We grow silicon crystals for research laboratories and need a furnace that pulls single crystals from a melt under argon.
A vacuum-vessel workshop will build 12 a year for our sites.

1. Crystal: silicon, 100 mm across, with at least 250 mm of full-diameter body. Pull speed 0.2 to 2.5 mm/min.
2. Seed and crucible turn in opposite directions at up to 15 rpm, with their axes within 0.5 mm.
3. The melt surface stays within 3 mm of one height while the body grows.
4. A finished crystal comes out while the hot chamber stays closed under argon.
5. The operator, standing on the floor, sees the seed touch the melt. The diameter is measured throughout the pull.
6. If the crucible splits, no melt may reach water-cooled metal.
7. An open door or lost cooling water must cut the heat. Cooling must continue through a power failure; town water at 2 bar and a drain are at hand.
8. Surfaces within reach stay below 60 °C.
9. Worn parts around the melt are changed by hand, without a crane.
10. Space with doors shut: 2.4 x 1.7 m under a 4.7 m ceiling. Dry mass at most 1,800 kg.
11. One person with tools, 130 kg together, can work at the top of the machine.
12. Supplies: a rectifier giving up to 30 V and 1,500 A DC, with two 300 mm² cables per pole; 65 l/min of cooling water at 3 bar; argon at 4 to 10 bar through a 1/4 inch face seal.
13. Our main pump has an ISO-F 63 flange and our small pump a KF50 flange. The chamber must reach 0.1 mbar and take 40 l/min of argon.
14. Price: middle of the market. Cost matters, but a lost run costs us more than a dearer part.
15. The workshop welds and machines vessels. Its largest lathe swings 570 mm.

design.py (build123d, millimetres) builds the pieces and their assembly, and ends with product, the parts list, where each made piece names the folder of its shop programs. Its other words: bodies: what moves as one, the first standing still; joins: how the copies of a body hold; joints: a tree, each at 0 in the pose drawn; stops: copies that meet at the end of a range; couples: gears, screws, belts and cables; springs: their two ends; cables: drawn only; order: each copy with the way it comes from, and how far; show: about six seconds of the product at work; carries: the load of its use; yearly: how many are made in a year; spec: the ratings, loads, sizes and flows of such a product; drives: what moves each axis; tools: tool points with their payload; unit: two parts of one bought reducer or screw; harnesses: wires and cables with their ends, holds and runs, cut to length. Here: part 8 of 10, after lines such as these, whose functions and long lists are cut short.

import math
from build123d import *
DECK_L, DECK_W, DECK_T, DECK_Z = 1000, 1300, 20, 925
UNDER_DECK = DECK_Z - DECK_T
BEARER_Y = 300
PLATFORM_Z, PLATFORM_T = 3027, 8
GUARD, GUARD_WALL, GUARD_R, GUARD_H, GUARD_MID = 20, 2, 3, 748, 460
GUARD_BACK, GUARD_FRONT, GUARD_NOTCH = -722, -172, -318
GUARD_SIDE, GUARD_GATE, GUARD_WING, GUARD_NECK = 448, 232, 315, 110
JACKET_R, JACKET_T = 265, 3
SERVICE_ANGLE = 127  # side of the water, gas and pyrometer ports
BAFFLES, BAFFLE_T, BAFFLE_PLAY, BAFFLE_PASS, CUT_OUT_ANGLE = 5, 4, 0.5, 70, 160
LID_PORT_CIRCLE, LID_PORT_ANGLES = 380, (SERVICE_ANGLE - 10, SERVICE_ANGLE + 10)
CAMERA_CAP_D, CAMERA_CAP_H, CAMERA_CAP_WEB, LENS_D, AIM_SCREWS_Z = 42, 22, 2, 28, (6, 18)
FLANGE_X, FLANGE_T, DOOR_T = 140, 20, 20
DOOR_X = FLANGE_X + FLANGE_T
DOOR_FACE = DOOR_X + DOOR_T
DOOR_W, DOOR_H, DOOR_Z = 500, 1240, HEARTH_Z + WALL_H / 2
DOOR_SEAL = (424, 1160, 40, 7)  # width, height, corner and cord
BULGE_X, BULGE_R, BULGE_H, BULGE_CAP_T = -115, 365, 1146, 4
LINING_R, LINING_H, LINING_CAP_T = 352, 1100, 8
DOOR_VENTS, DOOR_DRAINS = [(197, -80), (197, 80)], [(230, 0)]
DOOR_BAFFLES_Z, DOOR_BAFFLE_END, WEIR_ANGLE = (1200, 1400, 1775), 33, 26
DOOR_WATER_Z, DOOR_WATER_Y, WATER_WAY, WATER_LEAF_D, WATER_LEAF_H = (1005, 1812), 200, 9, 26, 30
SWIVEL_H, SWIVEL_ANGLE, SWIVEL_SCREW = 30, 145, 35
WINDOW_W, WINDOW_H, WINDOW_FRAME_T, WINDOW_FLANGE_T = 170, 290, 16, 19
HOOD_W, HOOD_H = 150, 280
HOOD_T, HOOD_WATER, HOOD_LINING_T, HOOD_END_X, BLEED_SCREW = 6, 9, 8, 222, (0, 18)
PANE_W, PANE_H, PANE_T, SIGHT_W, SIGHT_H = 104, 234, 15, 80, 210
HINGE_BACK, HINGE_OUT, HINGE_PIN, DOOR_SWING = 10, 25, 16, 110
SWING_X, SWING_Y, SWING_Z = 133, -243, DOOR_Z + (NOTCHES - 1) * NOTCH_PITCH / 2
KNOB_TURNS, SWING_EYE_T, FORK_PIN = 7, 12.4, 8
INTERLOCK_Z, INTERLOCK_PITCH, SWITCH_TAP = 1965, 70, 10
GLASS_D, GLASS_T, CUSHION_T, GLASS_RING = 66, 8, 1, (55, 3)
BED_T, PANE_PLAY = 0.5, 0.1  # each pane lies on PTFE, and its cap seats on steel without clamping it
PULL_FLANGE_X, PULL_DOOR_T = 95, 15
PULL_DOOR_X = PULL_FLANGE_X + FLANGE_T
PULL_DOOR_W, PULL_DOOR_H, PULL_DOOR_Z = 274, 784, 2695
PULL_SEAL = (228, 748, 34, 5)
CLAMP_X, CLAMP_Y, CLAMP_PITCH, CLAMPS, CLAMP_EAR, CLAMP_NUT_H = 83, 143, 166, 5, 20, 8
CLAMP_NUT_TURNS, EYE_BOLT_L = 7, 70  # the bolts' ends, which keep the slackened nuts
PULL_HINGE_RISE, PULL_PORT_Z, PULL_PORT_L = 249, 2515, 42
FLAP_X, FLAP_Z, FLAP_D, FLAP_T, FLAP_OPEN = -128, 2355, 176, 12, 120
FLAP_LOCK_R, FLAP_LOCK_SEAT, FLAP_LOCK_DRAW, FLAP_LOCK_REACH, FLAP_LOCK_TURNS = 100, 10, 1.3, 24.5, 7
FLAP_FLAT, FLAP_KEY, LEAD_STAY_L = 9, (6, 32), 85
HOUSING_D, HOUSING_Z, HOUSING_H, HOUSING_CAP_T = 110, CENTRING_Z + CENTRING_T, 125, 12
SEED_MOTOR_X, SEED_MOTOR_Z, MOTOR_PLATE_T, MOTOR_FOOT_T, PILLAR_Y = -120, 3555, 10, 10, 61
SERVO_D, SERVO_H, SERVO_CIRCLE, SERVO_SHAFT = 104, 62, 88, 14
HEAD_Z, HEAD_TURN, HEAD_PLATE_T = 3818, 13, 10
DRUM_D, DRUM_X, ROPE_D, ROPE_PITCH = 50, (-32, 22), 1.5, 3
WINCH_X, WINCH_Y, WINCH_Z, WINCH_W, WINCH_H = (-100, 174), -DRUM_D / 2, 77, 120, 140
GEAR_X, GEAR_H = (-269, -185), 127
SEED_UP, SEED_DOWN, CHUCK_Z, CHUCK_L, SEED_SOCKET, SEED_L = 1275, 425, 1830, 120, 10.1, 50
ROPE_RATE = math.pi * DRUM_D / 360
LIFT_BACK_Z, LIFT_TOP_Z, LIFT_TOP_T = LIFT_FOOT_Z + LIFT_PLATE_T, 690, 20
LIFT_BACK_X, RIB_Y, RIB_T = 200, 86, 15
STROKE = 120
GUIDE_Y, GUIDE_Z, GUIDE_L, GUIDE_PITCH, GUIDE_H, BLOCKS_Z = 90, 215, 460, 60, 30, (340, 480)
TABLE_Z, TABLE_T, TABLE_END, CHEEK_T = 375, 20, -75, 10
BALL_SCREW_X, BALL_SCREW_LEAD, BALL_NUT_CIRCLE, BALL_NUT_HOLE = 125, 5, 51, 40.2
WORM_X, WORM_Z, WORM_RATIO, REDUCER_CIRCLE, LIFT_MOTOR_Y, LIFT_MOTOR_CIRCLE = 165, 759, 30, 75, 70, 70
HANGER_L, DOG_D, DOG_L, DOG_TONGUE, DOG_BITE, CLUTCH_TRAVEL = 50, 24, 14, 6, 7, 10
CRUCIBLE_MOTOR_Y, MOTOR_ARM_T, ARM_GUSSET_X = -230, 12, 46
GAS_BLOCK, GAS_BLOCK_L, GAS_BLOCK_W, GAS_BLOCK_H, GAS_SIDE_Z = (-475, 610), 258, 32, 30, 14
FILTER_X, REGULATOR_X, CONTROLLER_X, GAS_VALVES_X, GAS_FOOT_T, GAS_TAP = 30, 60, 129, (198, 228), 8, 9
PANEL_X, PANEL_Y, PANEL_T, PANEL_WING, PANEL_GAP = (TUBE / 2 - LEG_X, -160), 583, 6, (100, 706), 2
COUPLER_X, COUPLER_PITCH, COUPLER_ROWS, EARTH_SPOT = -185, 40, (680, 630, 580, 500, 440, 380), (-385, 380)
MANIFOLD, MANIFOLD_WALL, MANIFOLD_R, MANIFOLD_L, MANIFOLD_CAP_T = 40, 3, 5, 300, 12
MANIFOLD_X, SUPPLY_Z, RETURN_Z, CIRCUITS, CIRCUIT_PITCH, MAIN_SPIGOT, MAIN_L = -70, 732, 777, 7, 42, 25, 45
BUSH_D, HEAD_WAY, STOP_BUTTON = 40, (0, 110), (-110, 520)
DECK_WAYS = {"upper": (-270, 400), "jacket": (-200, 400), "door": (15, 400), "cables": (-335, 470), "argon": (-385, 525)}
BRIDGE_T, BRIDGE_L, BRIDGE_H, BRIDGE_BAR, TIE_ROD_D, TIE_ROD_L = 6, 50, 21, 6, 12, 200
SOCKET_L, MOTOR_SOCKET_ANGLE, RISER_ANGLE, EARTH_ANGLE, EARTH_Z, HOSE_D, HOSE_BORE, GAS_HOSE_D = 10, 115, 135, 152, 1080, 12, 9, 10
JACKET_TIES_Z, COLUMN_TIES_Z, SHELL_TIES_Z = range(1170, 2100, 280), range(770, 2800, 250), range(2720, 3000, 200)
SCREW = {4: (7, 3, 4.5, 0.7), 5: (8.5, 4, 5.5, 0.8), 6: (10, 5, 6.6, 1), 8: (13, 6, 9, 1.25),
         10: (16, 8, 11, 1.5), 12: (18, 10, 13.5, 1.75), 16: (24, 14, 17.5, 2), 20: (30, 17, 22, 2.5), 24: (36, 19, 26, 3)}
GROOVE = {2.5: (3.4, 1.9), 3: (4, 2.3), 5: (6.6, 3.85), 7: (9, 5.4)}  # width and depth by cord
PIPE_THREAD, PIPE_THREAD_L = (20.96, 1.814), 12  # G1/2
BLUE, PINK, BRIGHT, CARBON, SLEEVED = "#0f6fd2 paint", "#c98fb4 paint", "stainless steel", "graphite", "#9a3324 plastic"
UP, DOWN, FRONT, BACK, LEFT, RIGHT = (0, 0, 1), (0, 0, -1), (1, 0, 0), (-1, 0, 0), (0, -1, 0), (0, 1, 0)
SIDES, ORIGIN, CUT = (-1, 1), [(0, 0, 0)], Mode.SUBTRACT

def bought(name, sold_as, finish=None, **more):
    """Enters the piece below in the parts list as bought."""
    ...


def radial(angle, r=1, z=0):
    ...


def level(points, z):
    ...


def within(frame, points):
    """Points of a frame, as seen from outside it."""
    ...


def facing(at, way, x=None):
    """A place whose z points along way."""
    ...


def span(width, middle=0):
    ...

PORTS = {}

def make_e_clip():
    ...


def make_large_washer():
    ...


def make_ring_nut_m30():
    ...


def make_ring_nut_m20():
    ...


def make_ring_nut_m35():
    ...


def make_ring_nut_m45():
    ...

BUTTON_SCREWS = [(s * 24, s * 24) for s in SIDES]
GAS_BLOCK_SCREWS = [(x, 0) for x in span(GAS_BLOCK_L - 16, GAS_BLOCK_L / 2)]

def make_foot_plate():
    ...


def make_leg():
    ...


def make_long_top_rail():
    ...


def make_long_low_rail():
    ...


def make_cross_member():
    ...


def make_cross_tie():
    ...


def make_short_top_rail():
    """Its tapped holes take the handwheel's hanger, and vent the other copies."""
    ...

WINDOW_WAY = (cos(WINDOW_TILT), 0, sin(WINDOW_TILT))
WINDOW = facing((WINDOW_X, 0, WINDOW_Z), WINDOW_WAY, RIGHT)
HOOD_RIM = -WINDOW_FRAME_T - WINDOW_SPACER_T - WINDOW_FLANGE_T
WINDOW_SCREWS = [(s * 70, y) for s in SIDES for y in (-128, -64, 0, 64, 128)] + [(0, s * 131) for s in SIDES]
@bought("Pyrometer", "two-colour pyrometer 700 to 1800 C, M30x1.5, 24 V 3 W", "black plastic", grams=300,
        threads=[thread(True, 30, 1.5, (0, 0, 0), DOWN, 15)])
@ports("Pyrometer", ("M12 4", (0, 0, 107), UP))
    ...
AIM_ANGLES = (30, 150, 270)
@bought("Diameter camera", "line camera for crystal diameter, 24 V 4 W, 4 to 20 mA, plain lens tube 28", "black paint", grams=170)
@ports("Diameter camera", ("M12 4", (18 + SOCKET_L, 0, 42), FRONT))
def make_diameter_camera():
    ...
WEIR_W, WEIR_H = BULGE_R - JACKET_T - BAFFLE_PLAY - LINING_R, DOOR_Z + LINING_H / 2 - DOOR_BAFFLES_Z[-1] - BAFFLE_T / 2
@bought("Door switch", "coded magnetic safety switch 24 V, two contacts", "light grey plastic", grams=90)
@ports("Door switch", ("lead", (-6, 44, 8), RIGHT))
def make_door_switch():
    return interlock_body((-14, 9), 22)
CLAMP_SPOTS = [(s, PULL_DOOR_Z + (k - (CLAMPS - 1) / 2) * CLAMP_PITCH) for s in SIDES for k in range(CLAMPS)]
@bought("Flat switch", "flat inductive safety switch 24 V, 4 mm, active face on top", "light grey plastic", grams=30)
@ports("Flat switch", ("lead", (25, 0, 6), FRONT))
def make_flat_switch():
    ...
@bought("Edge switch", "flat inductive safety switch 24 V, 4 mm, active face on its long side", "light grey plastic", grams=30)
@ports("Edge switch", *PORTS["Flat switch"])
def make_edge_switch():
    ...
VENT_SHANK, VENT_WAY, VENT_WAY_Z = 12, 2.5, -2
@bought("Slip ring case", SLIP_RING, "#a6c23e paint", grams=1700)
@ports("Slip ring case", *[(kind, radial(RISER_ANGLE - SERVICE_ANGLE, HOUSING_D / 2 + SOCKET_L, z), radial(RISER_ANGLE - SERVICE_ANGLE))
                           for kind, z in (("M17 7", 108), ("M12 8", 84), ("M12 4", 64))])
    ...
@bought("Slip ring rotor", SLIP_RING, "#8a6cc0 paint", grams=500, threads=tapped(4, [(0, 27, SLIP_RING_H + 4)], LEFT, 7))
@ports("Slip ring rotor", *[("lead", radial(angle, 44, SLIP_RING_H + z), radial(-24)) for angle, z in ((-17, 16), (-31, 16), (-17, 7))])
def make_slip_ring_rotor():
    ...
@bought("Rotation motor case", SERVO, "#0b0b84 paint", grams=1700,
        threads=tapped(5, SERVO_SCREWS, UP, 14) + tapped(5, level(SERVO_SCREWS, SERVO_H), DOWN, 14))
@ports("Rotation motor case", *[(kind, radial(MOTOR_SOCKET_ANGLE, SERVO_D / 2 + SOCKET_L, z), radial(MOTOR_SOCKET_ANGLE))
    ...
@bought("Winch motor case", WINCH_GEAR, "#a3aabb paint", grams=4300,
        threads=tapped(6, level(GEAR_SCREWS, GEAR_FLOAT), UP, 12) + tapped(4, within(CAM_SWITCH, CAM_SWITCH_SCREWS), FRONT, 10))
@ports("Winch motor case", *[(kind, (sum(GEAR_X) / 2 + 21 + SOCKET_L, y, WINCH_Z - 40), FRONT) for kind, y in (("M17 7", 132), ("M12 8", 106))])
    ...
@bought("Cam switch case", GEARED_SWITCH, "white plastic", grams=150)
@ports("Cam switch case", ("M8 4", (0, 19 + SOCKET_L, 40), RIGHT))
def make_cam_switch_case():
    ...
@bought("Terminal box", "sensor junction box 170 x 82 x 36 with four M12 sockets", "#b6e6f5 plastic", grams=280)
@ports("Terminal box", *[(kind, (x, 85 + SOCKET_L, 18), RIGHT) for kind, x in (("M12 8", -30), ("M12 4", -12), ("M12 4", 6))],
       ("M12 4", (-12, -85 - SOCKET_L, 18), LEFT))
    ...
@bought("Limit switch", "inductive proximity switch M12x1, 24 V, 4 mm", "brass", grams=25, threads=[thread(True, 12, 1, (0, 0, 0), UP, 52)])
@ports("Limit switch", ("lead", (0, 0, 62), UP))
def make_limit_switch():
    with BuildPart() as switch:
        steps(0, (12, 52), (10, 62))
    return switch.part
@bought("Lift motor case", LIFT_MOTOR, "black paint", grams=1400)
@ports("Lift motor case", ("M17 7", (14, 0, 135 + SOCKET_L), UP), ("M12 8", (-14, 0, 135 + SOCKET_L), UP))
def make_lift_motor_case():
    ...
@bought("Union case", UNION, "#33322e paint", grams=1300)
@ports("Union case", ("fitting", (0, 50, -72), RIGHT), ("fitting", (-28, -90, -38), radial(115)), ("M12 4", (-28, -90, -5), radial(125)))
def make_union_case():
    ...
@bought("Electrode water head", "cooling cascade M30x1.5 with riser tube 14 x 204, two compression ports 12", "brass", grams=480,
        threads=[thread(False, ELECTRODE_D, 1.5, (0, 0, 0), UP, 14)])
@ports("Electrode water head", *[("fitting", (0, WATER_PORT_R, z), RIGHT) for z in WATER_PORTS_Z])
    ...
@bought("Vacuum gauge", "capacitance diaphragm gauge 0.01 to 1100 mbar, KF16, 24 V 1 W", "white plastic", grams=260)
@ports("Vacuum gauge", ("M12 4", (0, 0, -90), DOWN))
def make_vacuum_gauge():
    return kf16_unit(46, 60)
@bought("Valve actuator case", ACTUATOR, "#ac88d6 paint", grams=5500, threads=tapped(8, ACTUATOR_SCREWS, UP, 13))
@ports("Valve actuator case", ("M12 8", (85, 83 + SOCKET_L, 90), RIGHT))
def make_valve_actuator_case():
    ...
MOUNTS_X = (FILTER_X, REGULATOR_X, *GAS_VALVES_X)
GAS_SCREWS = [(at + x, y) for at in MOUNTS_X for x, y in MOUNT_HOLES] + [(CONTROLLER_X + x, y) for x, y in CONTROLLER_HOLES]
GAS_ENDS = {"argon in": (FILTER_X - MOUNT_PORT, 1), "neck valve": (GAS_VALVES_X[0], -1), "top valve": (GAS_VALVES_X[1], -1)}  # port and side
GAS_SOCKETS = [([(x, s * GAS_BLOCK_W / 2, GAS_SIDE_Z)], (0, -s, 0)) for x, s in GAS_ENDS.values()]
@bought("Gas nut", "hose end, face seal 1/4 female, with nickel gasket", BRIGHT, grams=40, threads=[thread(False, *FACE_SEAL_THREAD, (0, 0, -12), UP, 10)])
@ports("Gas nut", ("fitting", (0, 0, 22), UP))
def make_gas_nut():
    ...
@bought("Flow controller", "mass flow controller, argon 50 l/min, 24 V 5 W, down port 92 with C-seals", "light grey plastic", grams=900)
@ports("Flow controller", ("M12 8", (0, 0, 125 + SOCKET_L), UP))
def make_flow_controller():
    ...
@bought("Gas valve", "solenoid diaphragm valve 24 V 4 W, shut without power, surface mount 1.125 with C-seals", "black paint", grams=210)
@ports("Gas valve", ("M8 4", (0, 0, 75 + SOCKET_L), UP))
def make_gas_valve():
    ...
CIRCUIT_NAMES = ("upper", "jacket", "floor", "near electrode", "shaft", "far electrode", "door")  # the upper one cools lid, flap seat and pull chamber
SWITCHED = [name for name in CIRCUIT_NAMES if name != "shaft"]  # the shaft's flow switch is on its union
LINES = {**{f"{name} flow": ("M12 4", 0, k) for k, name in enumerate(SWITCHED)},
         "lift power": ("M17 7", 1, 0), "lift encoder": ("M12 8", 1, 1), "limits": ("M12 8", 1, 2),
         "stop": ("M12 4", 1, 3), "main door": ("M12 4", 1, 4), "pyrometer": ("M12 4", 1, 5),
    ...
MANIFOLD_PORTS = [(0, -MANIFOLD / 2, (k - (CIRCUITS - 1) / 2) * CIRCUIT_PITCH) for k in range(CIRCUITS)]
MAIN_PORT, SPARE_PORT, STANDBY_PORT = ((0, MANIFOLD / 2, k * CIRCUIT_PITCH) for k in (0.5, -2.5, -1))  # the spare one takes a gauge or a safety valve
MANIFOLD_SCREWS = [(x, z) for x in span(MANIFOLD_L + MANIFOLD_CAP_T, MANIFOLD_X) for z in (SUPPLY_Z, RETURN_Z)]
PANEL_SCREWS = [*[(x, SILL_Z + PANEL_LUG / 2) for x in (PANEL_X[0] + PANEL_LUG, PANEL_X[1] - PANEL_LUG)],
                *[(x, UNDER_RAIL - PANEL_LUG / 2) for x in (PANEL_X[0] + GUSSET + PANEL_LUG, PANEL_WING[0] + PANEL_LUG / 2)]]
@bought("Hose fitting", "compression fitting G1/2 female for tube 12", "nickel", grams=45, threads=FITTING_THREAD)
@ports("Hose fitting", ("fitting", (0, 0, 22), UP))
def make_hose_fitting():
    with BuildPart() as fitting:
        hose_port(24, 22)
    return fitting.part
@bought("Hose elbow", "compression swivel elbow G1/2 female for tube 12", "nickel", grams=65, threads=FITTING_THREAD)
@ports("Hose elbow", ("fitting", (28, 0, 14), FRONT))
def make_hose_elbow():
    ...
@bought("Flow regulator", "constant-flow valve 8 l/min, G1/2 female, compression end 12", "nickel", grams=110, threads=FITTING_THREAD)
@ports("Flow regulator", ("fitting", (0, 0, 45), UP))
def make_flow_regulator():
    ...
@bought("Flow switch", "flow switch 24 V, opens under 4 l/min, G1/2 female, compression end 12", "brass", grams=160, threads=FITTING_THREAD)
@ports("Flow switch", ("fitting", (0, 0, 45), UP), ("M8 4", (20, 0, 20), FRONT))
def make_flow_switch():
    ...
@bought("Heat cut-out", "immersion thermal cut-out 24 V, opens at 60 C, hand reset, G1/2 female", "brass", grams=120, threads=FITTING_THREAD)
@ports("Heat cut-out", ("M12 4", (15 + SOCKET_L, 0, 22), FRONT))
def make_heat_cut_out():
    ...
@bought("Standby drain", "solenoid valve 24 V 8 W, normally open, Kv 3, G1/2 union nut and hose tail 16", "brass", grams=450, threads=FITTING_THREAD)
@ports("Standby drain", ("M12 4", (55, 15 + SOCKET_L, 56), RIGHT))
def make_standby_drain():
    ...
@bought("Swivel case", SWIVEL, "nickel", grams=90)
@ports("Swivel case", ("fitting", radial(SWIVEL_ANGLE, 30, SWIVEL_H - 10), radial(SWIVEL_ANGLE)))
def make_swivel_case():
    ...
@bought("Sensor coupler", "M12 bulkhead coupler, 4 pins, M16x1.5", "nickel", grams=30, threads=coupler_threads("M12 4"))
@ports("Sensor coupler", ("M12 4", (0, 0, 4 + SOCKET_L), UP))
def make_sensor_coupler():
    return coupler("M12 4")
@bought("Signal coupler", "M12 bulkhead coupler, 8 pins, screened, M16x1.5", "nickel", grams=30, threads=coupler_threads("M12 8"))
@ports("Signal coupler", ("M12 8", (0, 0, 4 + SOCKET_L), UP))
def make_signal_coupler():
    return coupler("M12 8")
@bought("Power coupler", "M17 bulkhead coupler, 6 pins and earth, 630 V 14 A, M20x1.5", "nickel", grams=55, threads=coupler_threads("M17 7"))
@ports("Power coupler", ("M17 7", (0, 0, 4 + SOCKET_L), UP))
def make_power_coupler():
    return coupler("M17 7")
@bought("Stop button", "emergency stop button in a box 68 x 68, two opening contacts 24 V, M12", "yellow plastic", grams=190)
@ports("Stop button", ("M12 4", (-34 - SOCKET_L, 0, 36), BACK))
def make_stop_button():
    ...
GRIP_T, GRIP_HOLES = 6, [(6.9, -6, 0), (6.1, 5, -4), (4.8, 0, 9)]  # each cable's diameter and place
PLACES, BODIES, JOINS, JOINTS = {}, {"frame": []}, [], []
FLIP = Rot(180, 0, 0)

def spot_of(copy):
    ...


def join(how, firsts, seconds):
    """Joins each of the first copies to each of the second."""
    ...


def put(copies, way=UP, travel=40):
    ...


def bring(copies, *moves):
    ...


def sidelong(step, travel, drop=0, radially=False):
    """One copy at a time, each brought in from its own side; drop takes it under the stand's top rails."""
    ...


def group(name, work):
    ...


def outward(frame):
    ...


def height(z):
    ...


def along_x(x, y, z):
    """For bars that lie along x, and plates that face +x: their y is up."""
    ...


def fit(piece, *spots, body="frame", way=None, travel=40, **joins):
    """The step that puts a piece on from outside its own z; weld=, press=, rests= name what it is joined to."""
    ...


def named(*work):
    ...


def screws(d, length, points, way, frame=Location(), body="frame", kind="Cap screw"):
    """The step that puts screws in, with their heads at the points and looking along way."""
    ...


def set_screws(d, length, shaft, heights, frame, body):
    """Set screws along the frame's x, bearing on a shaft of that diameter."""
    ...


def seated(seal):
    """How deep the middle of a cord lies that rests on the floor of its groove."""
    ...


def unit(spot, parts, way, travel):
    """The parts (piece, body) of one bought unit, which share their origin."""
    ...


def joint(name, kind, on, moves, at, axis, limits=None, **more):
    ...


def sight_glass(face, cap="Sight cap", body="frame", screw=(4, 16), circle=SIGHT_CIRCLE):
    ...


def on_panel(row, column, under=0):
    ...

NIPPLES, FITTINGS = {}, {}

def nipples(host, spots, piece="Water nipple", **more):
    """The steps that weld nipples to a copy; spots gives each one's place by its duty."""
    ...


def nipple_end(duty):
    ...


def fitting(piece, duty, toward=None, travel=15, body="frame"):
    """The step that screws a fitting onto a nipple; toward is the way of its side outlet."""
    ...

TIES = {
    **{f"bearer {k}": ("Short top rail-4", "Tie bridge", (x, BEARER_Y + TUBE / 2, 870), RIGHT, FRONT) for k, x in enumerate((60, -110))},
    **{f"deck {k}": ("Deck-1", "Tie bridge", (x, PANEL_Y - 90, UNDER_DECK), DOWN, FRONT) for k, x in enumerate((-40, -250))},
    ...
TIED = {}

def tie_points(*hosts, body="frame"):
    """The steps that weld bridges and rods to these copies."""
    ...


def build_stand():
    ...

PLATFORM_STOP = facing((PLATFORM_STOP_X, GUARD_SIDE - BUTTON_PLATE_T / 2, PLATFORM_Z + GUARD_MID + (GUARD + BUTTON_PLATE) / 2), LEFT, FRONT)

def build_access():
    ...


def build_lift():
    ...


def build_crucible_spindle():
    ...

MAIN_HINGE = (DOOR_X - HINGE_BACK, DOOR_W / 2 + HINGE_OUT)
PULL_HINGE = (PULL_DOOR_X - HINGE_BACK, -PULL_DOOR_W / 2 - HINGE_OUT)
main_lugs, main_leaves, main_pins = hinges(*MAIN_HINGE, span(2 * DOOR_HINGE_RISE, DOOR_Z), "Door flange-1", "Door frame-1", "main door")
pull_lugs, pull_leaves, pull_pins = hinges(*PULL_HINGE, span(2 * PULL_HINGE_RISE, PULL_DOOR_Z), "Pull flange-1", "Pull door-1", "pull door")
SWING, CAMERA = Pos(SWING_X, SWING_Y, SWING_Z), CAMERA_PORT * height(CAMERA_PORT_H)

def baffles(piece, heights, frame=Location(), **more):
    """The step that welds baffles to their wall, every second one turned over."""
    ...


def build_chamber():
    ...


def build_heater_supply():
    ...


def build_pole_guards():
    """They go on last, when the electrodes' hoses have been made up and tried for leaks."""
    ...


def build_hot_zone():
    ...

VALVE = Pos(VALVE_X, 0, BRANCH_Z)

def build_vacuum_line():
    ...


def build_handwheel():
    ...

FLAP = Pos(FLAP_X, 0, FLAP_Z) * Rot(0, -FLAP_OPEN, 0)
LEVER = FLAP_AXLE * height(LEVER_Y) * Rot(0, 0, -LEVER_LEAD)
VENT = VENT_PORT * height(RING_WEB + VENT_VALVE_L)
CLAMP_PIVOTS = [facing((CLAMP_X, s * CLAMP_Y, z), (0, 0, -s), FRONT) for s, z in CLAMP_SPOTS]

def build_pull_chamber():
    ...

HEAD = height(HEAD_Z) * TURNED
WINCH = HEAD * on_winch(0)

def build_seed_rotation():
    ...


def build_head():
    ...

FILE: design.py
def build_doors():
    body, frame, bulge = "main door", ["Door frame-1"], Pos(BULGE_X, 0, DOOR_Z)
    rim = WINDOW * height(HOOD_RIM)
    hood = [fit("Hood side", *[rim * facing((x, 0, 0), FRONT, DOWN) for x in (-HOOD_W / 2, HOOD_W / 2 - HOOD_T)], body=body, way=WINDOW_WAY)]
    hood += [fit(piece, rim * facing((0, y, 0), RIGHT, FRONT), body=body, way=WINDOW_WAY, travel=HOOD_H, weld=named(*hood))
             for piece, y in (("Hood floor", -HOOD_H / 2), ("Hood roof", HOOD_H / 2 - HOOD_T))]
    join("weld", named(*hood), ["Door jacket-1"])
    bed, pane = (rim * height(WINDOW_FLANGE_T + z) for z in (0, BED_T))
    switch, magnet = (facing((x, -DOOR_W / 2, INTERLOCK_Z), LEFT, FRONT) for x in (FLANGE_X + FLANGE_T / 2, DOOR_X + DOOR_T / 2))
    switch_screws = [(0, y, 8) for y in span(INTERLOCK_PITCH)]
    capped, swivelled = ("near vent", "far vent", "drain"), ("door in", "door out")
    door = [  # TIG
        fit("Door frame", along_x(DOOR_X, 0, DOOR_Z), body=body), fit("Door wall", bulge * height(-LINING_H / 2), body=body, way=FRONT, weld=frame),
        fit("Door wall cap", *[bulge * height(z) for z in (-LINING_H / 2 - LINING_CAP_T, LINING_H / 2)], body=body, way=FRONT, travel=70,
            weld=frame + ["Door wall-1"]),
        baffles("Door baffle", [DOOR_Z - z for z in DOOR_BAFFLES_Z], bulge * FLIP, body=body, way=FRONT, travel=70, weld=["Door wall-1"]),
        fit("Door weir", bulge * Rot(0, 0, WEIR_ANGLE) * facing((LINING_R + WEIR_W / 2, BAFFLE_T / 2, (LINING_H - WEIR_H) / 2), LEFT, FRONT),
            body=body, way=radial(WEIR_ANGLE), weld=["Door wall-1"]),
        fit("Hood lining", rim, body=body, travel=60, weld=["Door wall-1"]),
        fit("Door jacket", bulge * height(-BULGE_H / 2), body=body, way=WINDOW_WAY, travel=HOOD_H, weld=frame),
        fit("Door top cap", bulge * height(BULGE_H / 2), body=body, travel=60, weld=frame + ["Door jacket-1"]),
        fit("Door bottom cap", bulge * height(-BULGE_H / 2 - BULGE_CAP_T), body=body, way=DOWN, travel=60, weld=frame + ["Door jacket-1"]),
        *nipples("Door top cap-1", {duty: Pos(*p, DOOR_Z + BULGE_H / 2 + BULGE_CAP_T) for duty, p in zip(capped, DOOR_VENTS)}, body=body, travel=50),
        *nipples("Door bottom cap-1", {"drain": Pos(*DOOR_DRAINS[0], DOOR_Z - BULGE_H / 2 - BULGE_CAP_T) * FLIP}, body=body),
        fit("Water leaf", *[Pos(*MAIN_HINGE, z) for z in DOOR_WATER_Z], body=body, way=RIGHT, weld=frame),
        *[step for k, (duty, z) in enumerate(zip(swivelled, DOOR_WATER_Z), 1)
          for step in nipples(f"Water leaf-{k}", {duty: Pos(*MAIN_HINGE, z + WATER_LEAF_H / 2)}, body=body)],
        group("hood", hood), put(["@hood"], WINDOW_WAY, HOOD_H), fit("Window flange", rim, body=body, weld=["Hood lining-1", *named(*hood)]),
        *main_leaves, fit("Bleed screw", spot_of("Hood roof-1") * Pos(*BLEED_SCREW, HOOD_T), body=body, travel=10),
        fit("Window seal", pane * height(-GROOVE[3][1] / 2), body=body), fit("Window spacer", bed, body=body), fit("Window bed", bed, body=body),
        fit("Window pane", pane, body=body), fit("Window cushion", pane * height(PANE_T), body=body),
        fit("Window filter", pane * height(PANE_T + CUSHION_T), body=body),
        fit("Window frame", WINDOW * height(-WINDOW_FRAME_T), body=body), screws(6, 35, level(WINDOW_SCREWS, -6), UP, WINDOW, body),
        fit("Door magnet", magnet, body=body), screws(4, 16, switch_screws, UP, magnet, body),
        *[fitting("Nipple cap", duty, RIGHT, body=body) for duty in capped]]
    swivels = []
    for duty in swivelled:
        swivels += [unit(nipple_end(duty), [("Swivel case", "frame"), ("Swivel nut", body)], UP, PIPE_THREAD_L + 1),
                    screws(4, 8, [(0, 3 - HINGE_OUT, SWIVEL_SCREW)], RIGHT, nipple_end(duty))]
        FITTINGS[duty] = named(swivels[-2])[0]
    port = along_x(PULL_DOOR_X + PULL_DOOR_T + PULL_PORT_L, 0, PULL_PORT_Z)
    pull_door = [fit("Pull door", along_x(PULL_DOOR_X, 0, PULL_DOOR_Z), body="pull door"), fit("Door port", port, body="pull door", weld=["Pull door-1"]),
                 *pull_leaves, *sight_glass(port, body="pull door")]
    clamps = []
    for k, pivot in enumerate(CLAMP_PIVOTS, 1):
        seat = pivot * along_x(PULL_DOOR_X + PULL_DOOR_T - CLAMP_X, 0, 0)
        clamps += [*sidelong(fit("Eye bolt", pivot, body=f"eye bolt {k}", way=BACK), EYE_BOLT_L + 12),
                   fit("Clamp pin", pivot * height(-CLAMP_EAR / 2), travel=CLAMP_EAR + 1, press=[f"Clamp fork-{k}"]),
                   fit("Clamp nut", seat, body=f"clamp nut {k}", travel=30),
                   fit("Keeper nut", seat * height(CLAMP_NUT_H + CLAMP_NUT_TURNS * SCREW[8][3]), body=f"eye bolt {k}", travel=15)]
        joint(f"eye bolt {k}", "hinge", "frame", f"eye bolt {k}", pivot.position, outward(pivot * FLIP), (0, 90),
              after={f"clamp nut {k}": 360 * CLAMP_NUT_TURNS})
        joint(f"clamp nut {k}", "screw", f"eye bolt {k}", f"clamp nut {k}", seat.position, FRONT, (0, 360 * CLAMP_NUT_TURNS), pitch=SCREW[8][3])
    return [
        fit("Door seal", along_x(DOOR_X - seated(DOOR_SEAL), 0, DOOR_Z)), fit("Door switch", switch), screws(4, 16, switch_screws, UP, switch),
        group("main door", door), put(["@main door"], FRONT, 100), *main_pins, *swivels,
        fit("Swing bolt", SWING, body="swing bolt", way=FRONT, travel=80), fit("Swing pin", SWING * height(-20), way=DOWN, travel=45, press=["Swing fork-1"]),
        fit("Star knob", along_x(DOOR_FACE, SWING_Y, SWING_Z), body="star knob", travel=50),
        fit("Pull door seal", along_x(PULL_DOOR_X - seated(PULL_SEAL), 0, PULL_DOOR_Z)),
        group("pull door", pull_door), put(["@pull door"], FRONT, 100), *pull_pins, *clamps]


GAS = Pos(*GAS_BLOCK, DECK_Z)


def build_argon():
    top = GAS * height(GAS_BLOCK_H)
    ends = {duty: GAS * facing(at, -Vector(way), FRONT) for duty, ((at,), way) in zip(GAS_ENDS, GAS_SOCKETS)}
    stick = [fit("Gas block", GAS), *nipples("Gas block-1", ends, "Gas nipple"),
             *[fit(piece, top * Pos(x, 0, 0)) for piece, x in zip(("Gas filter", "Gas regulator", "Gas valve", "Gas valve"), MOUNTS_X)],
             fit("Flow controller", top * Pos(CONTROLLER_X, 0, 0)), screws(4, 16, level(GAS_SCREWS, GAS_FOOT_T), UP, top)]
    return [group("gas stick", stick), put(["@gas stick"]), screws(5, 25, level(GAS_BLOCK_SCREWS, -13), UP, top),
            *[fitting("Gas nut", duty) for duty in ("neck valve", "top valve", "neck argon", "top argon")]]


COUPLERS = {}


def build_services():
    panel = fit("Service panel", facing((0, PANEL_Y + PANEL_T, 0), LEFT, FRONT))
    studs = [facing((EARTH_SPOT[0], y, EARTH_SPOT[1]), way, UP) for y, way in ((PANEL_Y, LEFT), (PANEL_Y + PANEL_T, RIGHT))]
    work = [panel, *tie_points(*named(panel)), *[fit("Earth stud", stud, weld=named(panel)) for stud in studs]]
    for piece in ("Sensor coupler", "Signal coupler", "Power coupler"):
        spots = {line: facing(*on_panel(row, column)) for line, (kind, row, column) in LINES.items() if kind == PORTS[piece][0][0]}
        work.append(fit(piece, *spots.values(), travel=TIE_ROD_L + 25))
        COUPLERS.update(zip(spots, named(work[-1])))
    for name, z, way in (("supply", SUPPLY_Z, FRONT), ("return", RETURN_Z, BACK)):
        spot = facing((MANIFOLD_X, PANEL_Y - MANIFOLD / 2, z), way, (0, 0, -way[0]))
        tube = fit("Manifold", spot)
        branches = {f"{circuit} {name}": facing(p, LEFT, UP) for circuit, p in zip(CIRCUIT_NAMES, sorted(within(spot, MANIFOLD_PORTS)))}
        branches |= {duty: spot * facing(port, RIGHT) for duty, port in ((name, SPARE_PORT), (f"standby {name}", STANDBY_PORT))}
        caps = [fit("Manifold cap", spot * height(s * (MANIFOLD_L + MANIFOLD_CAP_T) / 2), way=(s * way[0], 0, 0), weld=named(tube)) for s in SIDES]
        work += [group(name, [tube, *caps, *nipples(*named(tube), branches),
                              fit("Main nipple", spot * facing(MAIN_PORT, RIGHT), weld=named(tube))]), put(["@" + name], LEFT, 250)]
    elbows = {"jacket out": radial(SERVICE_ANGLE + 90, 0.6, -0.8), "lid in": radial(LID_PORT_ANGLES[1]), "lid out": radial(LID_PORT_ANGLES[0] - 15),
              "seat out": BACK, "pull in": DOWN, "pull out": DOWN}
    on_chamber = [*[fitting("Hose fitting", duty) for duty in ("jacket in", "seat in")],
                  *[fitting("Hose elbow", duty, toward) for duty, toward in elbows.items()], fitting("Heat cut-out", "cut-out", DOWN, travel=45)]
    work += [screws(6, 16, [(x, PANEL_Y + PANEL_T, z) for x, z in MANIFOLD_SCREWS], RIGHT),
             *[fitting("Flow regulator", f"{circuit} supply", travel=150) for circuit in CIRCUIT_NAMES],
             *[fitting("Flow switch" if circuit in SWITCHED else "Hose fitting", f"{circuit} return", travel=150) for circuit in CIRCUIT_NAMES],
             fitting("Water gauge", "supply"), fitting("Safety valve", "return", DOWN),
             fit("Supply check valve", spot_of("Main nipple-1") * height(MAIN_L)),
             fitting("Standby inlet", "standby supply"), fitting("Standby drain", "standby return", UP)]
    bought("Nut M8", "ISO4032 M8", BRIGHT)
    aiming = [set_screws(4, 6, LENS_D, AIM_SCREWS_Z, CAMERA * Rot(0, 0, angle), "frame") for angle in AIM_ANGLES]
    camera = [group("camera", [fit("Camera cap", CAMERA), fit("Diameter camera", CAMERA), *aiming]),
              bring(["@camera"], Vector(outward(CAMERA)) * 18, (-200, 0, 0))]
    return [*on_chamber, *camera, group("services", work), put(["@services"], RIGHT, 300),
            screws(8, 20, [(x, PANEL_Y + PANEL_T, z) for x, z in PANEL_SCREWS], RIGHT),
            *[fit("Nut M8", stud * height(6) * Rot(0, 0, 30), travel=20) for stud in PLACES["Earth stud"]],
            fit("Cable bush", *[Pos(*way, DECK_Z) for way in DECK_WAYS.values()], press=["Deck-1"]),
            fit("Cable grip", HEAD * Pos(*HEAD_WAY), body="head", press=["Head plate-1"]),
            *[step for spot in (Pos(*STOP_BUTTON, DECK_Z), PLATFORM_STOP)
              for step in (fit("Stop button", spot), screws(4, 16, level(BUTTON_SCREWS, 8), UP, spot))]]


ORDER = [*build_stand(), *build_lift(), *build_chamber(), *build_crucible_spindle(), *build_vacuum_line(), *build_handwheel(), *build_heater_supply(),
         *build_hot_zone(), *build_pull_chamber(), *build_access(), *build_seed_rotation(), *build_head(), *build_doors(), *build_argon(),
         *build_services(), *build_pole_guards()]

# ---------------------------------------------------------------- harnesses

# Cables and hoses run on the service side; the leads of the main door's switch and the crucible's motor cross to it

# Kind, diameter, and cores: net, pin, colour and amps
MOTOR_CORES = [("U", 1, "black", 1.6), ("V", 2, "brown", 1.6), ("W", 3, "grey", 1.6), ("PE", 7, "green-yellow", 0)]
MOTOR_CABLE = ("4x0.75 screened robot cable 600 V", 6.9, MOTOR_CORES)
BRAKE_MOTOR_CABLE = ("6x0.75 screened cable 600 V", 8.1, MOTOR_CORES + [("brake +", 5, "red", 0.4), ("brake -", 6, "blue", 0.4)])
ENCODER_CABLE = ("6x0.25 screened twisted-pair robot cable", 6.1,
                 [("0V", 1, "white", 0.2), ("+5V", 2, "brown", 0.2), ("clock +", 3, "green", 0.02), ("clock -", 4, "yellow", 0.02),
                  ("data +", 5, "grey", 0.02), ("data -", 6, "pink", 0.02)])
SWITCH_CORES = [("+24V", 1, "brown", 0.2), ("0V", 3, "blue", 0.2), ("signal", 4, "black", 0.02)]
SWITCH_CABLE = ("3x0.25 robot cable", 4.3, SWITCH_CORES)
LIMITS_CABLE = ("4x0.25 cable", 4.8, SWITCH_CORES + [("second signal", 2, "white", 0.02)])
LIFT_CABLE = ("5x0.25 cable", 5.2, LIMITS_CABLE[2] + [("handwheel out", 5, "grey", 0.02)])
ANALOGUE_CABLE = ("4x0.25 screened cable", 5.3, SWITCH_CORES + [("signal return", 2, "white", 0.02)])
SAFETY_CABLE = ("4x0.25 cable", 4.8, [("A in", 1, "brown", 0.05), ("A out", 2, "white", 0.05), ("B in", 3, "blue", 0.05), ("B out", 4, "black", 0.05)])
VALVE_CABLE = ("7x0.5 cable", 7.1, [("+24V", 1, "white", 1.7), ("0V", 2, "brown", 1.7), ("set point", 3, "green", 0.02), ("position", 4, "yellow", 0.02),
                                    ("signal return", 5, "grey", 0.04), ("open", 6, "pink", 0.02), ("shut", 7, "blue", 0.02)])
CONTROLLER_CABLE = ("5x0.25 screened cable", 5.7, [("+24V", 1, "white", 0.2), ("0V", 2, "brown", 0.2), ("set point", 3, "green", 0.02),
                                                   ("reading", 4, "yellow", 0.02), ("signal return", 5, "grey", 0.04)])
PAIR_CABLE = ("2x0.34 cable", 4.3, [("+24V", 4, "brown", 0.2), ("return", 3, "blue", 0.2)])
DRAIN_CABLE = ("2x0.34 cable", 4.3, [("+24V", 4, "brown", 0.35), ("return", 3, "blue", 0.35)])
WATER_HOSE, GAS_HOSE = (f"PFA hose {HOSE_D}x{HOSE_BORE}", HOSE_D), ("corrugated 316L hose DN6", GAS_HOSE_D)
HARNESSES = []


def end_on(copy, k=0, **more):
    kind, mouth, way = PORTS[copy.rsplit("-", 1)[0]][k]
    spot = spot_of(copy) * facing(mouth, way)
    return {"on": copy, "by": kind, "at": list(spot.position), "out": list(outward(spot)), **more}


def on_line(spot):
    return {"at": list(spot.position), "along": list(outward(spot))}


def tie(name, bundle, side=0):
    """A cable tie round a bundle of that diameter and its rod or bridge; a bridge takes one on its edge and one on each side."""
    beside = ((TIE_ROD_D + bundle) / 2, 0, TIE_ROD_L - 15), UP
    on_bridge = (0, BRIDGE_H - BRIDGE_BAR, side * (BRIDGE_T + bundle) / 2) if side else (0, BRIDGE_H + bundle / 2, 0), FRONT
    return {"tie": TIED[name], **on_line(spot_of(TIED[name]) * facing(*(beside if name.endswith("rod") else on_bridge)))}


def along(row, heights, upward=True):
    """The way along a row of bridges, with the lengths between them."""
    way = [entry for k in range(len(heights)) for entry in (heights.step + 3, f"{row} {k}")][1:]
    return way if upward else way[::-1]


def through_deck(bush, dx, dy, upward=False):
    x, y = DECK_WAYS[bush]
    return [[x + dx, y + dy, z] for z in sorted((UNDER_DECK - 10, DECK_Z + 12), reverse=not upward)]


def harness(name, lines, ties, *runs, side=0, **more):
    """Each line is its cable and the end on its unit; its other end is its coupler in the panel, unless one is given. Ties name their bundles' sizes."""
    ends, holds, cables = more.pop("ends", {}), more.pop("holds", {}), []
    for line, ((kind, d, cores), unit_end, *far_end) in lines.items():
        ends[line] = {**unit_end, "keyed": "labelled " + line}
        ends[line + " plug"] = {**(far_end[0] if far_end else end_on(COUPLERS[line])), "fitted_in_place": True, "keyed": "labelled " + line}
        cables.append({"kind": kind, "d": d, "from": line + " plug", "to": line,
                       "cores": [[f"{line} {net}", str(pin), str(pin), colour, amps] for net, pin, colour, amps in cores]})
    HARNESSES.append({"name": name, "ends": ends, "holds": holds | {hold: tie(hold, bundle, side) for hold, bundle in ties.items()},
                      "runs": list(runs), "cables": cables, **more})


def hose(name, start, end, *way, side=0, kind=WATER_HOSE, **more):
    """Each end is a nipple's duty, or a port of a unit."""
    ends = {key: end_on(FITTINGS[at]) if isinstance(at, str) else at for key, at in (("in", start), ("out", end))}
    holds = {hold: tie(hold, kind[1], side) for hold in way if isinstance(hold, str)}
    HARNESSES.append({"name": name, "ends": ends, "holds": holds, "runs": [["in", *way, "out"]],
                      "cables": [{"kind": kind[0], "d": kind[1], "from": "in", "to": "out"}], **more})


def earth_lug(number, way):
    stud = PLACES["Earth stud"][number - 1] * height(4)
    return {"on": f"Earth stud-{number}", "by": "ring M8", "at": list(stud.position), "out": list(way), "row": list(outward(stud))}


harness("Limits", {"lower limit": (SWITCH_CABLE, end_on("Limit switch-1"), end_on("Terminal box-1", 1, exit=list(DOWN))),
                   "upper limit": (SWITCH_CABLE, end_on("Limit switch-2"), end_on("Terminal box-1", 2, exit=list(DOWN)))},
        {"rib 0": 4.3, "rib 1": 4.3, "rib 2": 7.5},
        ["lower limit", 190, [280, 55, 315], [293, 86, 328], [293, 116, 345], "rib 0", 118, "rib 1", 128, "rib 2"],
        ["upper limit", 190, [275, 50, 610], [290, 86, 575], "rib 2"],
        ["rib 2", 95, "lower limit plug"], ["rib 2", 90, "upper limit plug"])
harness("Clutch", {"clutch": (SWITCH_CABLE, end_on("Limit switch-3"), end_on("Terminal box-1", 3))}, {},
        ["clutch", 290, [215, -175, 875], [268, -195, 790], "clutch plug"])
harness("Lift", {"lift power": (BRAKE_MOTOR_CABLE, end_on("Lift motor case-1")), "lift encoder": (ENCODER_CABLE, end_on("Lift motor case-1", 1)),
                 "limits": (LIFT_CABLE, end_on("Terminal box-1"))}, dict.fromkeys(["bearer 0", "bearer 1", "lift rod"], 13.5),
        ["lift power", 250, [170, 355, 790], "bearer 0"], ["lift encoder", 245, [148, 355, 790], "bearer 0"],
        ["limits", 420, [250, 185, 760], [195, 350, 790], "bearer 0"],
        ["bearer 0", 180, "bearer 1", 355, [-200, 360, 790], [-205, 325, 680], "lift rod"],
        ["lift rod", 125, "lift power plug"], ["lift rod", 140, "lift encoder plug"], ["lift rod", 150, "limits plug"])
harness("Carriage", {"crucible power": (MOTOR_CABLE, end_on("Rotation motor case-1")), "crucible encoder": (ENCODER_CABLE, end_on("Rotation motor case-1", 1)),
                     "shaft flow": (SWITCH_CABLE, end_on("Union case-1", 2))}, {"table 0": 11, "table 1": 12.5, "carriage rod": 12.5},
        ["crucible power", 170, "table 0"], ["crucible encoder", 170, "table 0"], ["table 0", 90, "table 1"], ["shaft flow", 235, [-100, 10, 310], "table 1"],
        {"via": ["table 1", 355, "carriage rod"], "cover": "braid"},
        ["carriage rod", 130, "crucible power plug"], ["carriage rod", 150, "crucible encoder plug"], ["carriage rod", 140, "shaft flow plug"])
harness("Vacuum", {"valve": (VALVE_CABLE, end_on("Valve actuator case-1")), "gauge": (ANALOGUE_CABLE, end_on("Vacuum gauge-1"))}, {"vacuum rod": 11},
        ["valve", 290, "vacuum rod", 140, "valve plug"], ["gauge", 250, "vacuum rod"], ["vacuum rod", 140, "gauge plug"])
harness("Flow", {f"{name} flow": (SWITCH_CABLE, end_on(FITTINGS[f"{name} return"], 1)) for name in SWITCHED}, {"deck 0": 8, "deck 1": 13},
        ["door flow", 130, "deck 0"], ["far electrode flow", 90, "deck 0", 215, "deck 1"], ["near electrode flow", 215, "deck 1"],
        ["floor flow", 170, "deck 1"],
        ["jacket flow", 130, "deck 1"], ["upper flow", 90, "deck 1"], *[["deck 1", 290, f"{name} flow plug"] for name in SWITCHED])
harness("Standby", {"standby drain": (DRAIN_CABLE, end_on("Standby drain-1"))}, {"wing": 4.3, "panel edge": 4.3},
        ["standby drain", 305, [105, 660, 790], [100, 605, 700], "wing", 235, "panel edge", 265, [-140, 480, 420], "standby drain plug"])
harness("Chamber", {"pyrometer": (ANALOGUE_CABLE, end_on("Pyrometer-1")), "stop": (SAFETY_CABLE, end_on("Stop button-1")),
                    "main door": (SAFETY_CABLE, end_on("Door switch-1"))}, {name: 4.8 for name in TIES if name.startswith(("flange", "jacket"))},
        ["main door", 85, [128, -259, 2032], "pad", 180, [106, -272, 2140], "flange 0", 340, "flange 1",
         365, [55, 232, 2162], [-35, 296, 2140], *along("jacket", JACKET_TIES_Z, False),
         845, [-130, 420, 1010], [-300, 465, 975], *through_deck("cables", 8, -6), "main door plug"],
        ["pyrometer", 770, [-335, 455, 1220], *through_deck("cables", -8, 7), [-380, 470, 700], "pyrometer plug"],
        ["stop", 520, [-300, 490, 975], *through_deck("cables", 8, 7), "stop plug"],
        ["earth", 1035, [-300, 200, 990], [-342, 420, 975], *through_deck("cables", -8, -6), [-400, 480, 560], "panel earth"], side=1,
        holds={"pad": {"by": "glue", "on": "Chamber jacket-1", "at": list(radial(-66, JACKET_R + 2.5, 2075)), "along": list(UP)}},
        ends={"earth": earth_lug(1, DOWN), "panel earth": earth_lug(2, UP)}, wires=[["PE", "panel earth.1", "earth.1", "10 mm2 green-yellow"]])
harness("Cut-out", {"cut-out": (PAIR_CABLE, end_on(FITTINGS["cut-out"])), "camera": (ANALOGUE_CABLE, end_on("Diameter camera-1"))},
        {**{f"downcomer {k}": 9.6 for k in range(3)}, "downcomer 3": 5.3},
        ["camera", 240, [-268, 172, 2150], "downcomer 3", 283, "downcomer 2"],
        ["cut-out", 320, *along("downcomer", JACKET_TIES_Z[:-1], False), 795, [-285, 215, 1050], [-322, 405, 990], *through_deck("cables", 0, -10), "fork"],
        ["fork", 150, "cut-out plug"], ["fork", 275, "camera plug"],
        side=-1, holds={"fork": {"at": [-355, 450, 600], "along": list(UP)}})
harness("Valve box", {"flap open": (SWITCH_CABLE, end_on("Flat switch-1")), "flap shut": (SWITCH_CABLE, end_on("Flat switch-2")),
                      "pull gauge": (ANALOGUE_CABLE, end_on("Vacuum gauge-2"))},
        {"box 0": 8, "box rod": 10, **{name: 10 for name in TIES if name.startswith("jacket")}},
        ["pull gauge", 465, [-115, 120, 2780], [-75, 142, 2640], "box 0"], ["flap shut", 160, [-80, 162, 2465], [-50, 148, 2497], "box 0"],
        ["box 0", 505, [-58, 170, 2290], [-62, 290, 2160], "jacket 3"], ["flap open", 47, "stay", 360, [-72, 290, 2160], "jacket 3"],
        [*along("jacket", JACKET_TIES_Z, False), 1135, [-160, 440, 1030], [-340, 515, 990], *through_deck("argon", 6, -6), [-330, 380, 700],
         [-255, 330, 540], "box rod"],
        ["box rod", 150, "flap open plug"], ["box rod", 140, "flap shut plug"], ["box rod", 140, "pull gauge plug"], side=-1,
        holds={"stay": {"tie": "Switch plate-1", **on_line(spot_of("Flat switch-1") * facing((LEAD_STAY_L - 15, 0, 2.2), FRONT))}})
harness("Argon", {"argon flow": (CONTROLLER_CABLE, end_on("Flow controller-1")), "neck argon": (PAIR_CABLE, end_on("Gas valve-1")),
                  "top argon": (PAIR_CABLE, end_on("Gas valve-2"))}, {"argon rod": 13},
        ["argon flow", 280, [-368, 570, 1180], "fork"], ["neck argon", 230, [-305, 565, 1095], [-365, 535, 1075], "fork"],
        ["top argon", 250, [-285, 560, 1095], [-360, 528, 1070], "fork"],
        {"via": ["fork", 695, *through_deck("argon", -6, 6), [-398, 400, 680], [-368, 320, 480], "argon rod"], "cover": "spiral"},
        ["argon rod", 150, "argon flow plug"], ["argon rod", 140, "neck argon plug"], ["argon rod", 140, "top argon plug"],
        holds={"fork": {"at": [*through_deck("argon", -6, 6)[0][:2], DECK_Z + 75], "along": list(UP)}})
harness("Riser", {"seed power": (MOTOR_CABLE, end_on("Rotation motor case-2")), "seed encoder": (ENCODER_CABLE, end_on("Rotation motor case-2", 1)),
                  "winch power": (MOTOR_CABLE, end_on("Slip ring case-1")), "winch encoder": (ENCODER_CABLE, end_on("Slip ring case-1", 1)),
                  "pull door": (LIMITS_CABLE, end_on("Edge switch-1")), "winch limits": (LIMITS_CABLE, end_on("Slip ring case-1", 2))},
        {**{name: 18 for name in TIES if name.startswith(("head rod", "column", "beam", "shell"))}, "crown rod": 17, "stage rod": 12.5, "eaves": 4.8},
        ["seed power plug", 130, "head rod"], ["seed encoder plug", 150, "head rod"], ["winch power plug", 130, "head rod"],
        ["winch encoder plug", 150, "head rod"], ["pull door plug", 180, "head rod"], ["winch limits plug", 215, "head rod"],
        {"via": ["head rod", 440, [-400, 325, 580], [-510, 350, 600], *along("column", COLUMN_TIES_Z),
                 360, [-500, 340, 2870], [-390, 355, 2885], "beam", 360, [-180, 170, 2895], "shell", 350, [-128, 128, 3125], "crown rod"], "cover": "ties"},
        ["shell", 220, [-92, 112, 3055], [-50, 135, 3074], "eaves", 220, [105, 155, 3080], [124, 110, 3097], "pull door"],
        ["crown rod", 305, [-185, 150, 3500], "seed power"], ["crown rod", 360, [-195, 165, 3530], "seed encoder"],
        ["crown rod", 345, [-126, 126, 3455], "stage rod"], ["stage rod", 115, "winch power"], ["stage rod", 95, "winch encoder"],
        ["stage rod", 79, "winch limits"])

harness("Platform", {"platform stop": (SAFETY_CABLE, end_on("Stop button-2"))}, {name: 4.8 for name in TIES if name.startswith("column")},
        ["platform stop", 120, "rail 1", 135, "rail 0", 190, [-700, 468, 3465], "post 2", 145, "post 1", 145, "post 0", 440,
         [-700, 470, 2985], [-640, 385, 2860], *along("column", COLUMN_TIES_Z, False),
         610, [-560, 370, 560], [-400, 440, 385], "platform stop plug"], side=1,
        holds={f"post {k}": {"tie": "Guard post-7", "at": [GUARD_BACK, GUARD_SIDE + GUARD / 2 + 2.4, PLATFORM_Z + z], "along": list(UP)}
               for k, z in enumerate((70, 210, 350))}
        | {f"rail {k}": {"tie": "Side guard rail-3", "at": [x, GUARD_SIDE, PLATFORM_Z + GUARD_MID + GUARD / 2 + 2.4], "along": list(FRONT)}
           for k, x in enumerate((-630, -500))})
harness("Head", {"winch motor": (MOTOR_CABLE, end_on("Slip ring rotor-1"), end_on("Winch motor case-1")),
                 "winch feedback": (ENCODER_CABLE, end_on("Slip ring rotor-1", 1), end_on("Winch motor case-1", 1)),
                 "seed limits": (LIMITS_CABLE, end_on("Slip ring rotor-1", 2), end_on("Cam switch case-1"))}, {},
        ["winch motor", 95, "grip 0", 180, *within(HEAD, [(-60, 130, 55)]), "winch motor plug"],
        ["winch feedback", 90, "grip 1", 195, *within(HEAD, [(-60, 106, 55)]), "winch feedback plug"],
        ["seed limits", 110, "grip 2", 285, *within(HEAD, [(-50, 119, 75)]), "pad", 125, "seed limits plug"],
        holds={f"grip {k}": {"by": "Cable grip-1", **on_line(spot_of("Cable grip-1") * Pos(x, y, GRIP_T / 2))} for k, (_, x, y) in enumerate(GRIP_HOLES)}
        | {"pad": {"by": "glue", "on": "Winch motor case-1", **on_line(HEAD * facing((sum(GEAR_X) / 2, 105, WINCH_Z - 16.5), FRONT))}})

hose("Upper supply", "upper supply", "lid in", 645, [-235, 405, 740], *through_deck("upper", -7, 0, True), [-265, 290, 1040],
     *along("downcomer", JACKET_TIES_Z), 255, [-235, 190, 2140])
hose("Lid to seat", "lid out", "seat in", 180, [-95, 245, 2245])
hose("Seat to pull chamber", "seat out", "pull in", 185, "box 1", 185)
hose("Upper return", "pull out", "upper return", 117, *along("pull", SHELL_TIES_Z, False), 295, "box 0", 490, [-50, 215, 2290], [-105, 285, 2150],
     *along("argon", JACKET_TIES_Z, False), 565, [-190, 345, 1075], *through_deck("upper", 7, 0), [-235, 410, 790])
hose("Jacket supply", "jacket supply", "jacket in", 500, [-175, 400, 745], *through_deck("jacket", -5, -5, True), [-215, 350, 1025])
hose("Jacket return", "jacket out", "jacket return", 365, *along("downcomer", JACKET_TIES_Z[:-1], False), 560, [-235, 330, 1060],
     *through_deck("jacket", 5, 5), [-168, 405, 795], side=1)
hose("Door supply", "door supply", "door in", 495, [35, 398, 750], *through_deck("door", 5, -5, True))
hose("Door return", "door out", "door return", 200, [55, 305, 1835], *along("hinge", JACKET_TIES_Z[:-1], False), 475, *through_deck("door", -5, 5))
hose("Floor supply", {**end_on(FITTINGS["floor supply"]), "after": "@services"}, "floor in", 780, [-115, 0, 735], [-130, -140, 790],
     after=FITTINGS["floor out"])
hose("Floor return", "floor out", "floor return", 405, [-120, 240, 785])
hose("Near electrode supply", "near electrode supply", end_on("Electrode water head-1"), 665, [-95, 280, 715], [-112, 100, 705], [-125, -50, 750],
     after="@services")
hose("Near electrode return", end_on("Electrode water head-1", 1), "near electrode return", 655, [-118, -45, 800], [-112, 100, 748], [-85, 280, 750],
     after="@services")
hose("Shaft supply", "shaft supply", end_on("Union case-1"), 750, [-10, 300, 450])
hose("Shaft return", end_on("Union case-1", 1), "shaft return", 925, [-55, 100, 230], [-45, 240, 480])
hose("Far electrode supply", "far electrode supply", end_on("Electrode water head-2"), 455, [-10, 330, 750], [-110, 175, 785], after="@services")
hose("Far electrode return", end_on("Electrode water head-2", 1), "far electrode return", 460, [-110, 170, 812], [-10, 300, 785], after="@services")
hose("Neck argon", "neck valve", "neck argon", 450, [-265, 470, 950], [-170, 350, 1040], *along("argon", JACKET_TIES_Z), 320, [-148, 258, 2135],
     [-138, 190, 2182], side=-1, kind=GAS_HOSE, after=FITTINGS["neck argon"])
hose("Top argon", "top valve", "top argon", 440, [-230, 470, 945], [-140, 350, 1030], *along("argon", JACKET_TIES_Z), 505, [-88, 288, 2150],
     [-34, 205, 2290], "box 0", 288, [-66, 152, 2590], *along("pull", SHELL_TIES_Z), 370, [-35, 165, 3050], [-70, 180, 3150], side=1, kind=GAS_HOSE)

# ---------------------------------------------------------------- joints

TRAVERSE_RATE = ROPE_PITCH / 360
WINCH_RANGE = (-round(SEED_DOWN / ROPE_RATE), round(SEED_UP / ROPE_RATE))
ROPE_TOP, ROPE_EYE = (0, 0, HEAD_Z + WINCH_Z), (0, 0, HEAD_Z + 4)
NUTS_LOOSE = {f"clamp nut {k + 1}": 360 * CLAMP_NUT_TURNS for k in range(len(CLAMP_SPOTS))}
BOLTS_ASIDE = {f"eye bolt {k + 1}": 90 for k in range(len(CLAMP_SPOTS))}

joint("seed rotation", "hinge", "frame", "head", (0, 0, HOUSING_Z), UP)
joint("seed motor", "hinge", "frame", "seed rotor", (SEED_MOTOR_X, 0, SEED_MOTOR_Z), UP)
joint("winch", "hinge", "head", "winch shaft", WINCH.position, outward(WINCH), WINCH_RANGE)
joint("traverse", "slide", "winch shaft", "drum", WINCH.position, outward(WINCH), [turned * TRAVERSE_RATE for turned in WINCH_RANGE])
joint("seed lift", "cord", "head", "seed", ROPE_EYE, DOWN, (-SEED_UP, SEED_DOWN))
joint("crucible lift", "slide", "frame", "carriage", (LIFT_BACK_X - GUIDE_H / 2, 0, TABLE_Z), UP, (0, STROKE))
joint("lift screw", "hinge", "frame", "lift screw", (BALL_SCREW_X, 0, LIFT_TOP_Z), UP)
joint("worm", "hinge", "frame", "worm", (WORM_X, 0, WORM_Z), RIGHT)
joint("handwheel", "turn-slide", "frame", "handwheel", (WORM_X, -BEARER_Y, WORM_Z), RIGHT, (0, CLUTCH_TRAVEL))
joint("crucible rotation", "hinge", "carriage", "crucible", (0, 0, TABLE_Z), UP)
joint("crucible motor", "hinge", "carriage", "crucible rotor", (0, CRUCIBLE_MOTOR_Y, TABLE_Z - SERVO_H), UP)
joint("pump valve", "hinge", "frame", "ball", VALVE.position, UP, (0, 90))
joint("flap", "hinge", "frame", "flap", FLAP.position, RIGHT, (0, FLAP_OPEN), after={"flap lock": 360 * FLAP_LOCK_TURNS})
joint("flap lock", "screw", "flap", "flap lock", *within(LEVER, [(FLAP_LOCK_R, 0, 0)]), RIGHT, (0, 360 * FLAP_LOCK_TURNS), pitch=SCREW[12][3])
joint("vent", "screw", "frame", "vent screw", VENT.position, LEFT, (0, 360 * VENT_SHANK / SCREW[8][3]), pitch=SCREW[8][3], comes_out=True)
joint("swing bolt", "hinge", "frame", "swing bolt", SWING.position, DOWN, (0, 90), after={"star knob": 360 * KNOB_TURNS})
joint("star knob", "screw", "swing bolt", "star knob", (DOOR_FACE, SWING_Y, SWING_Z), FRONT, (0, 360 * KNOB_TURNS), pitch=SCREW[12][3])
joint("main door", "hinge", "frame", "main door", (*MAIN_HINGE, DOOR_Z), UP, (0, DOOR_SWING), after={"star knob": 360 * KNOB_TURNS, "swing bolt": 90})
joint("pull door", "hinge", "frame", "pull door", (*PULL_HINGE, PULL_DOOR_Z), DOWN, (0, DOOR_SWING), after=NUTS_LOOSE | BOLTS_ASIDE)


def mouth(duty):
    """A point just inside a nipple."""
    return list((nipple_end(duty) * height(-3)).position)


def copies(piece, shape):
    return [spot * shape for spot in PLACES[piece]]


if __name__ == "__main__":
    assembly = Compound(children=[
        *copies("E-clip", make_e_clip()),  # E-clip
        *copies("Large washer", make_large_washer()),  # Large washer
        *copies("Ring nut M30", make_ring_nut_m30()),  # Ring nut M30
        *copies("Ring nut M20", make_ring_nut_m20()),  # Ring nut M20
        *copies("Ring nut M35", make_ring_nut_m35()),  # Ring nut M35
        *copies("Ring nut M45", make_ring_nut_m45()),  # Ring nut M45
        *copies("Foot plate", make_foot_plate()),  # Foot plate
        *copies("Leg", make_leg()),  # Leg
        *copies("Long top rail", make_long_top_rail()),  # Long top rail
        *copies("Long low rail", make_long_low_rail()),  # Long low rail
        *copies("Cross member", make_cross_member()),  # Cross member
        *copies("Cross tie", make_cross_tie()),  # Cross tie
        *copies("Short top rail", make_short_top_rail()),  # Short top rail
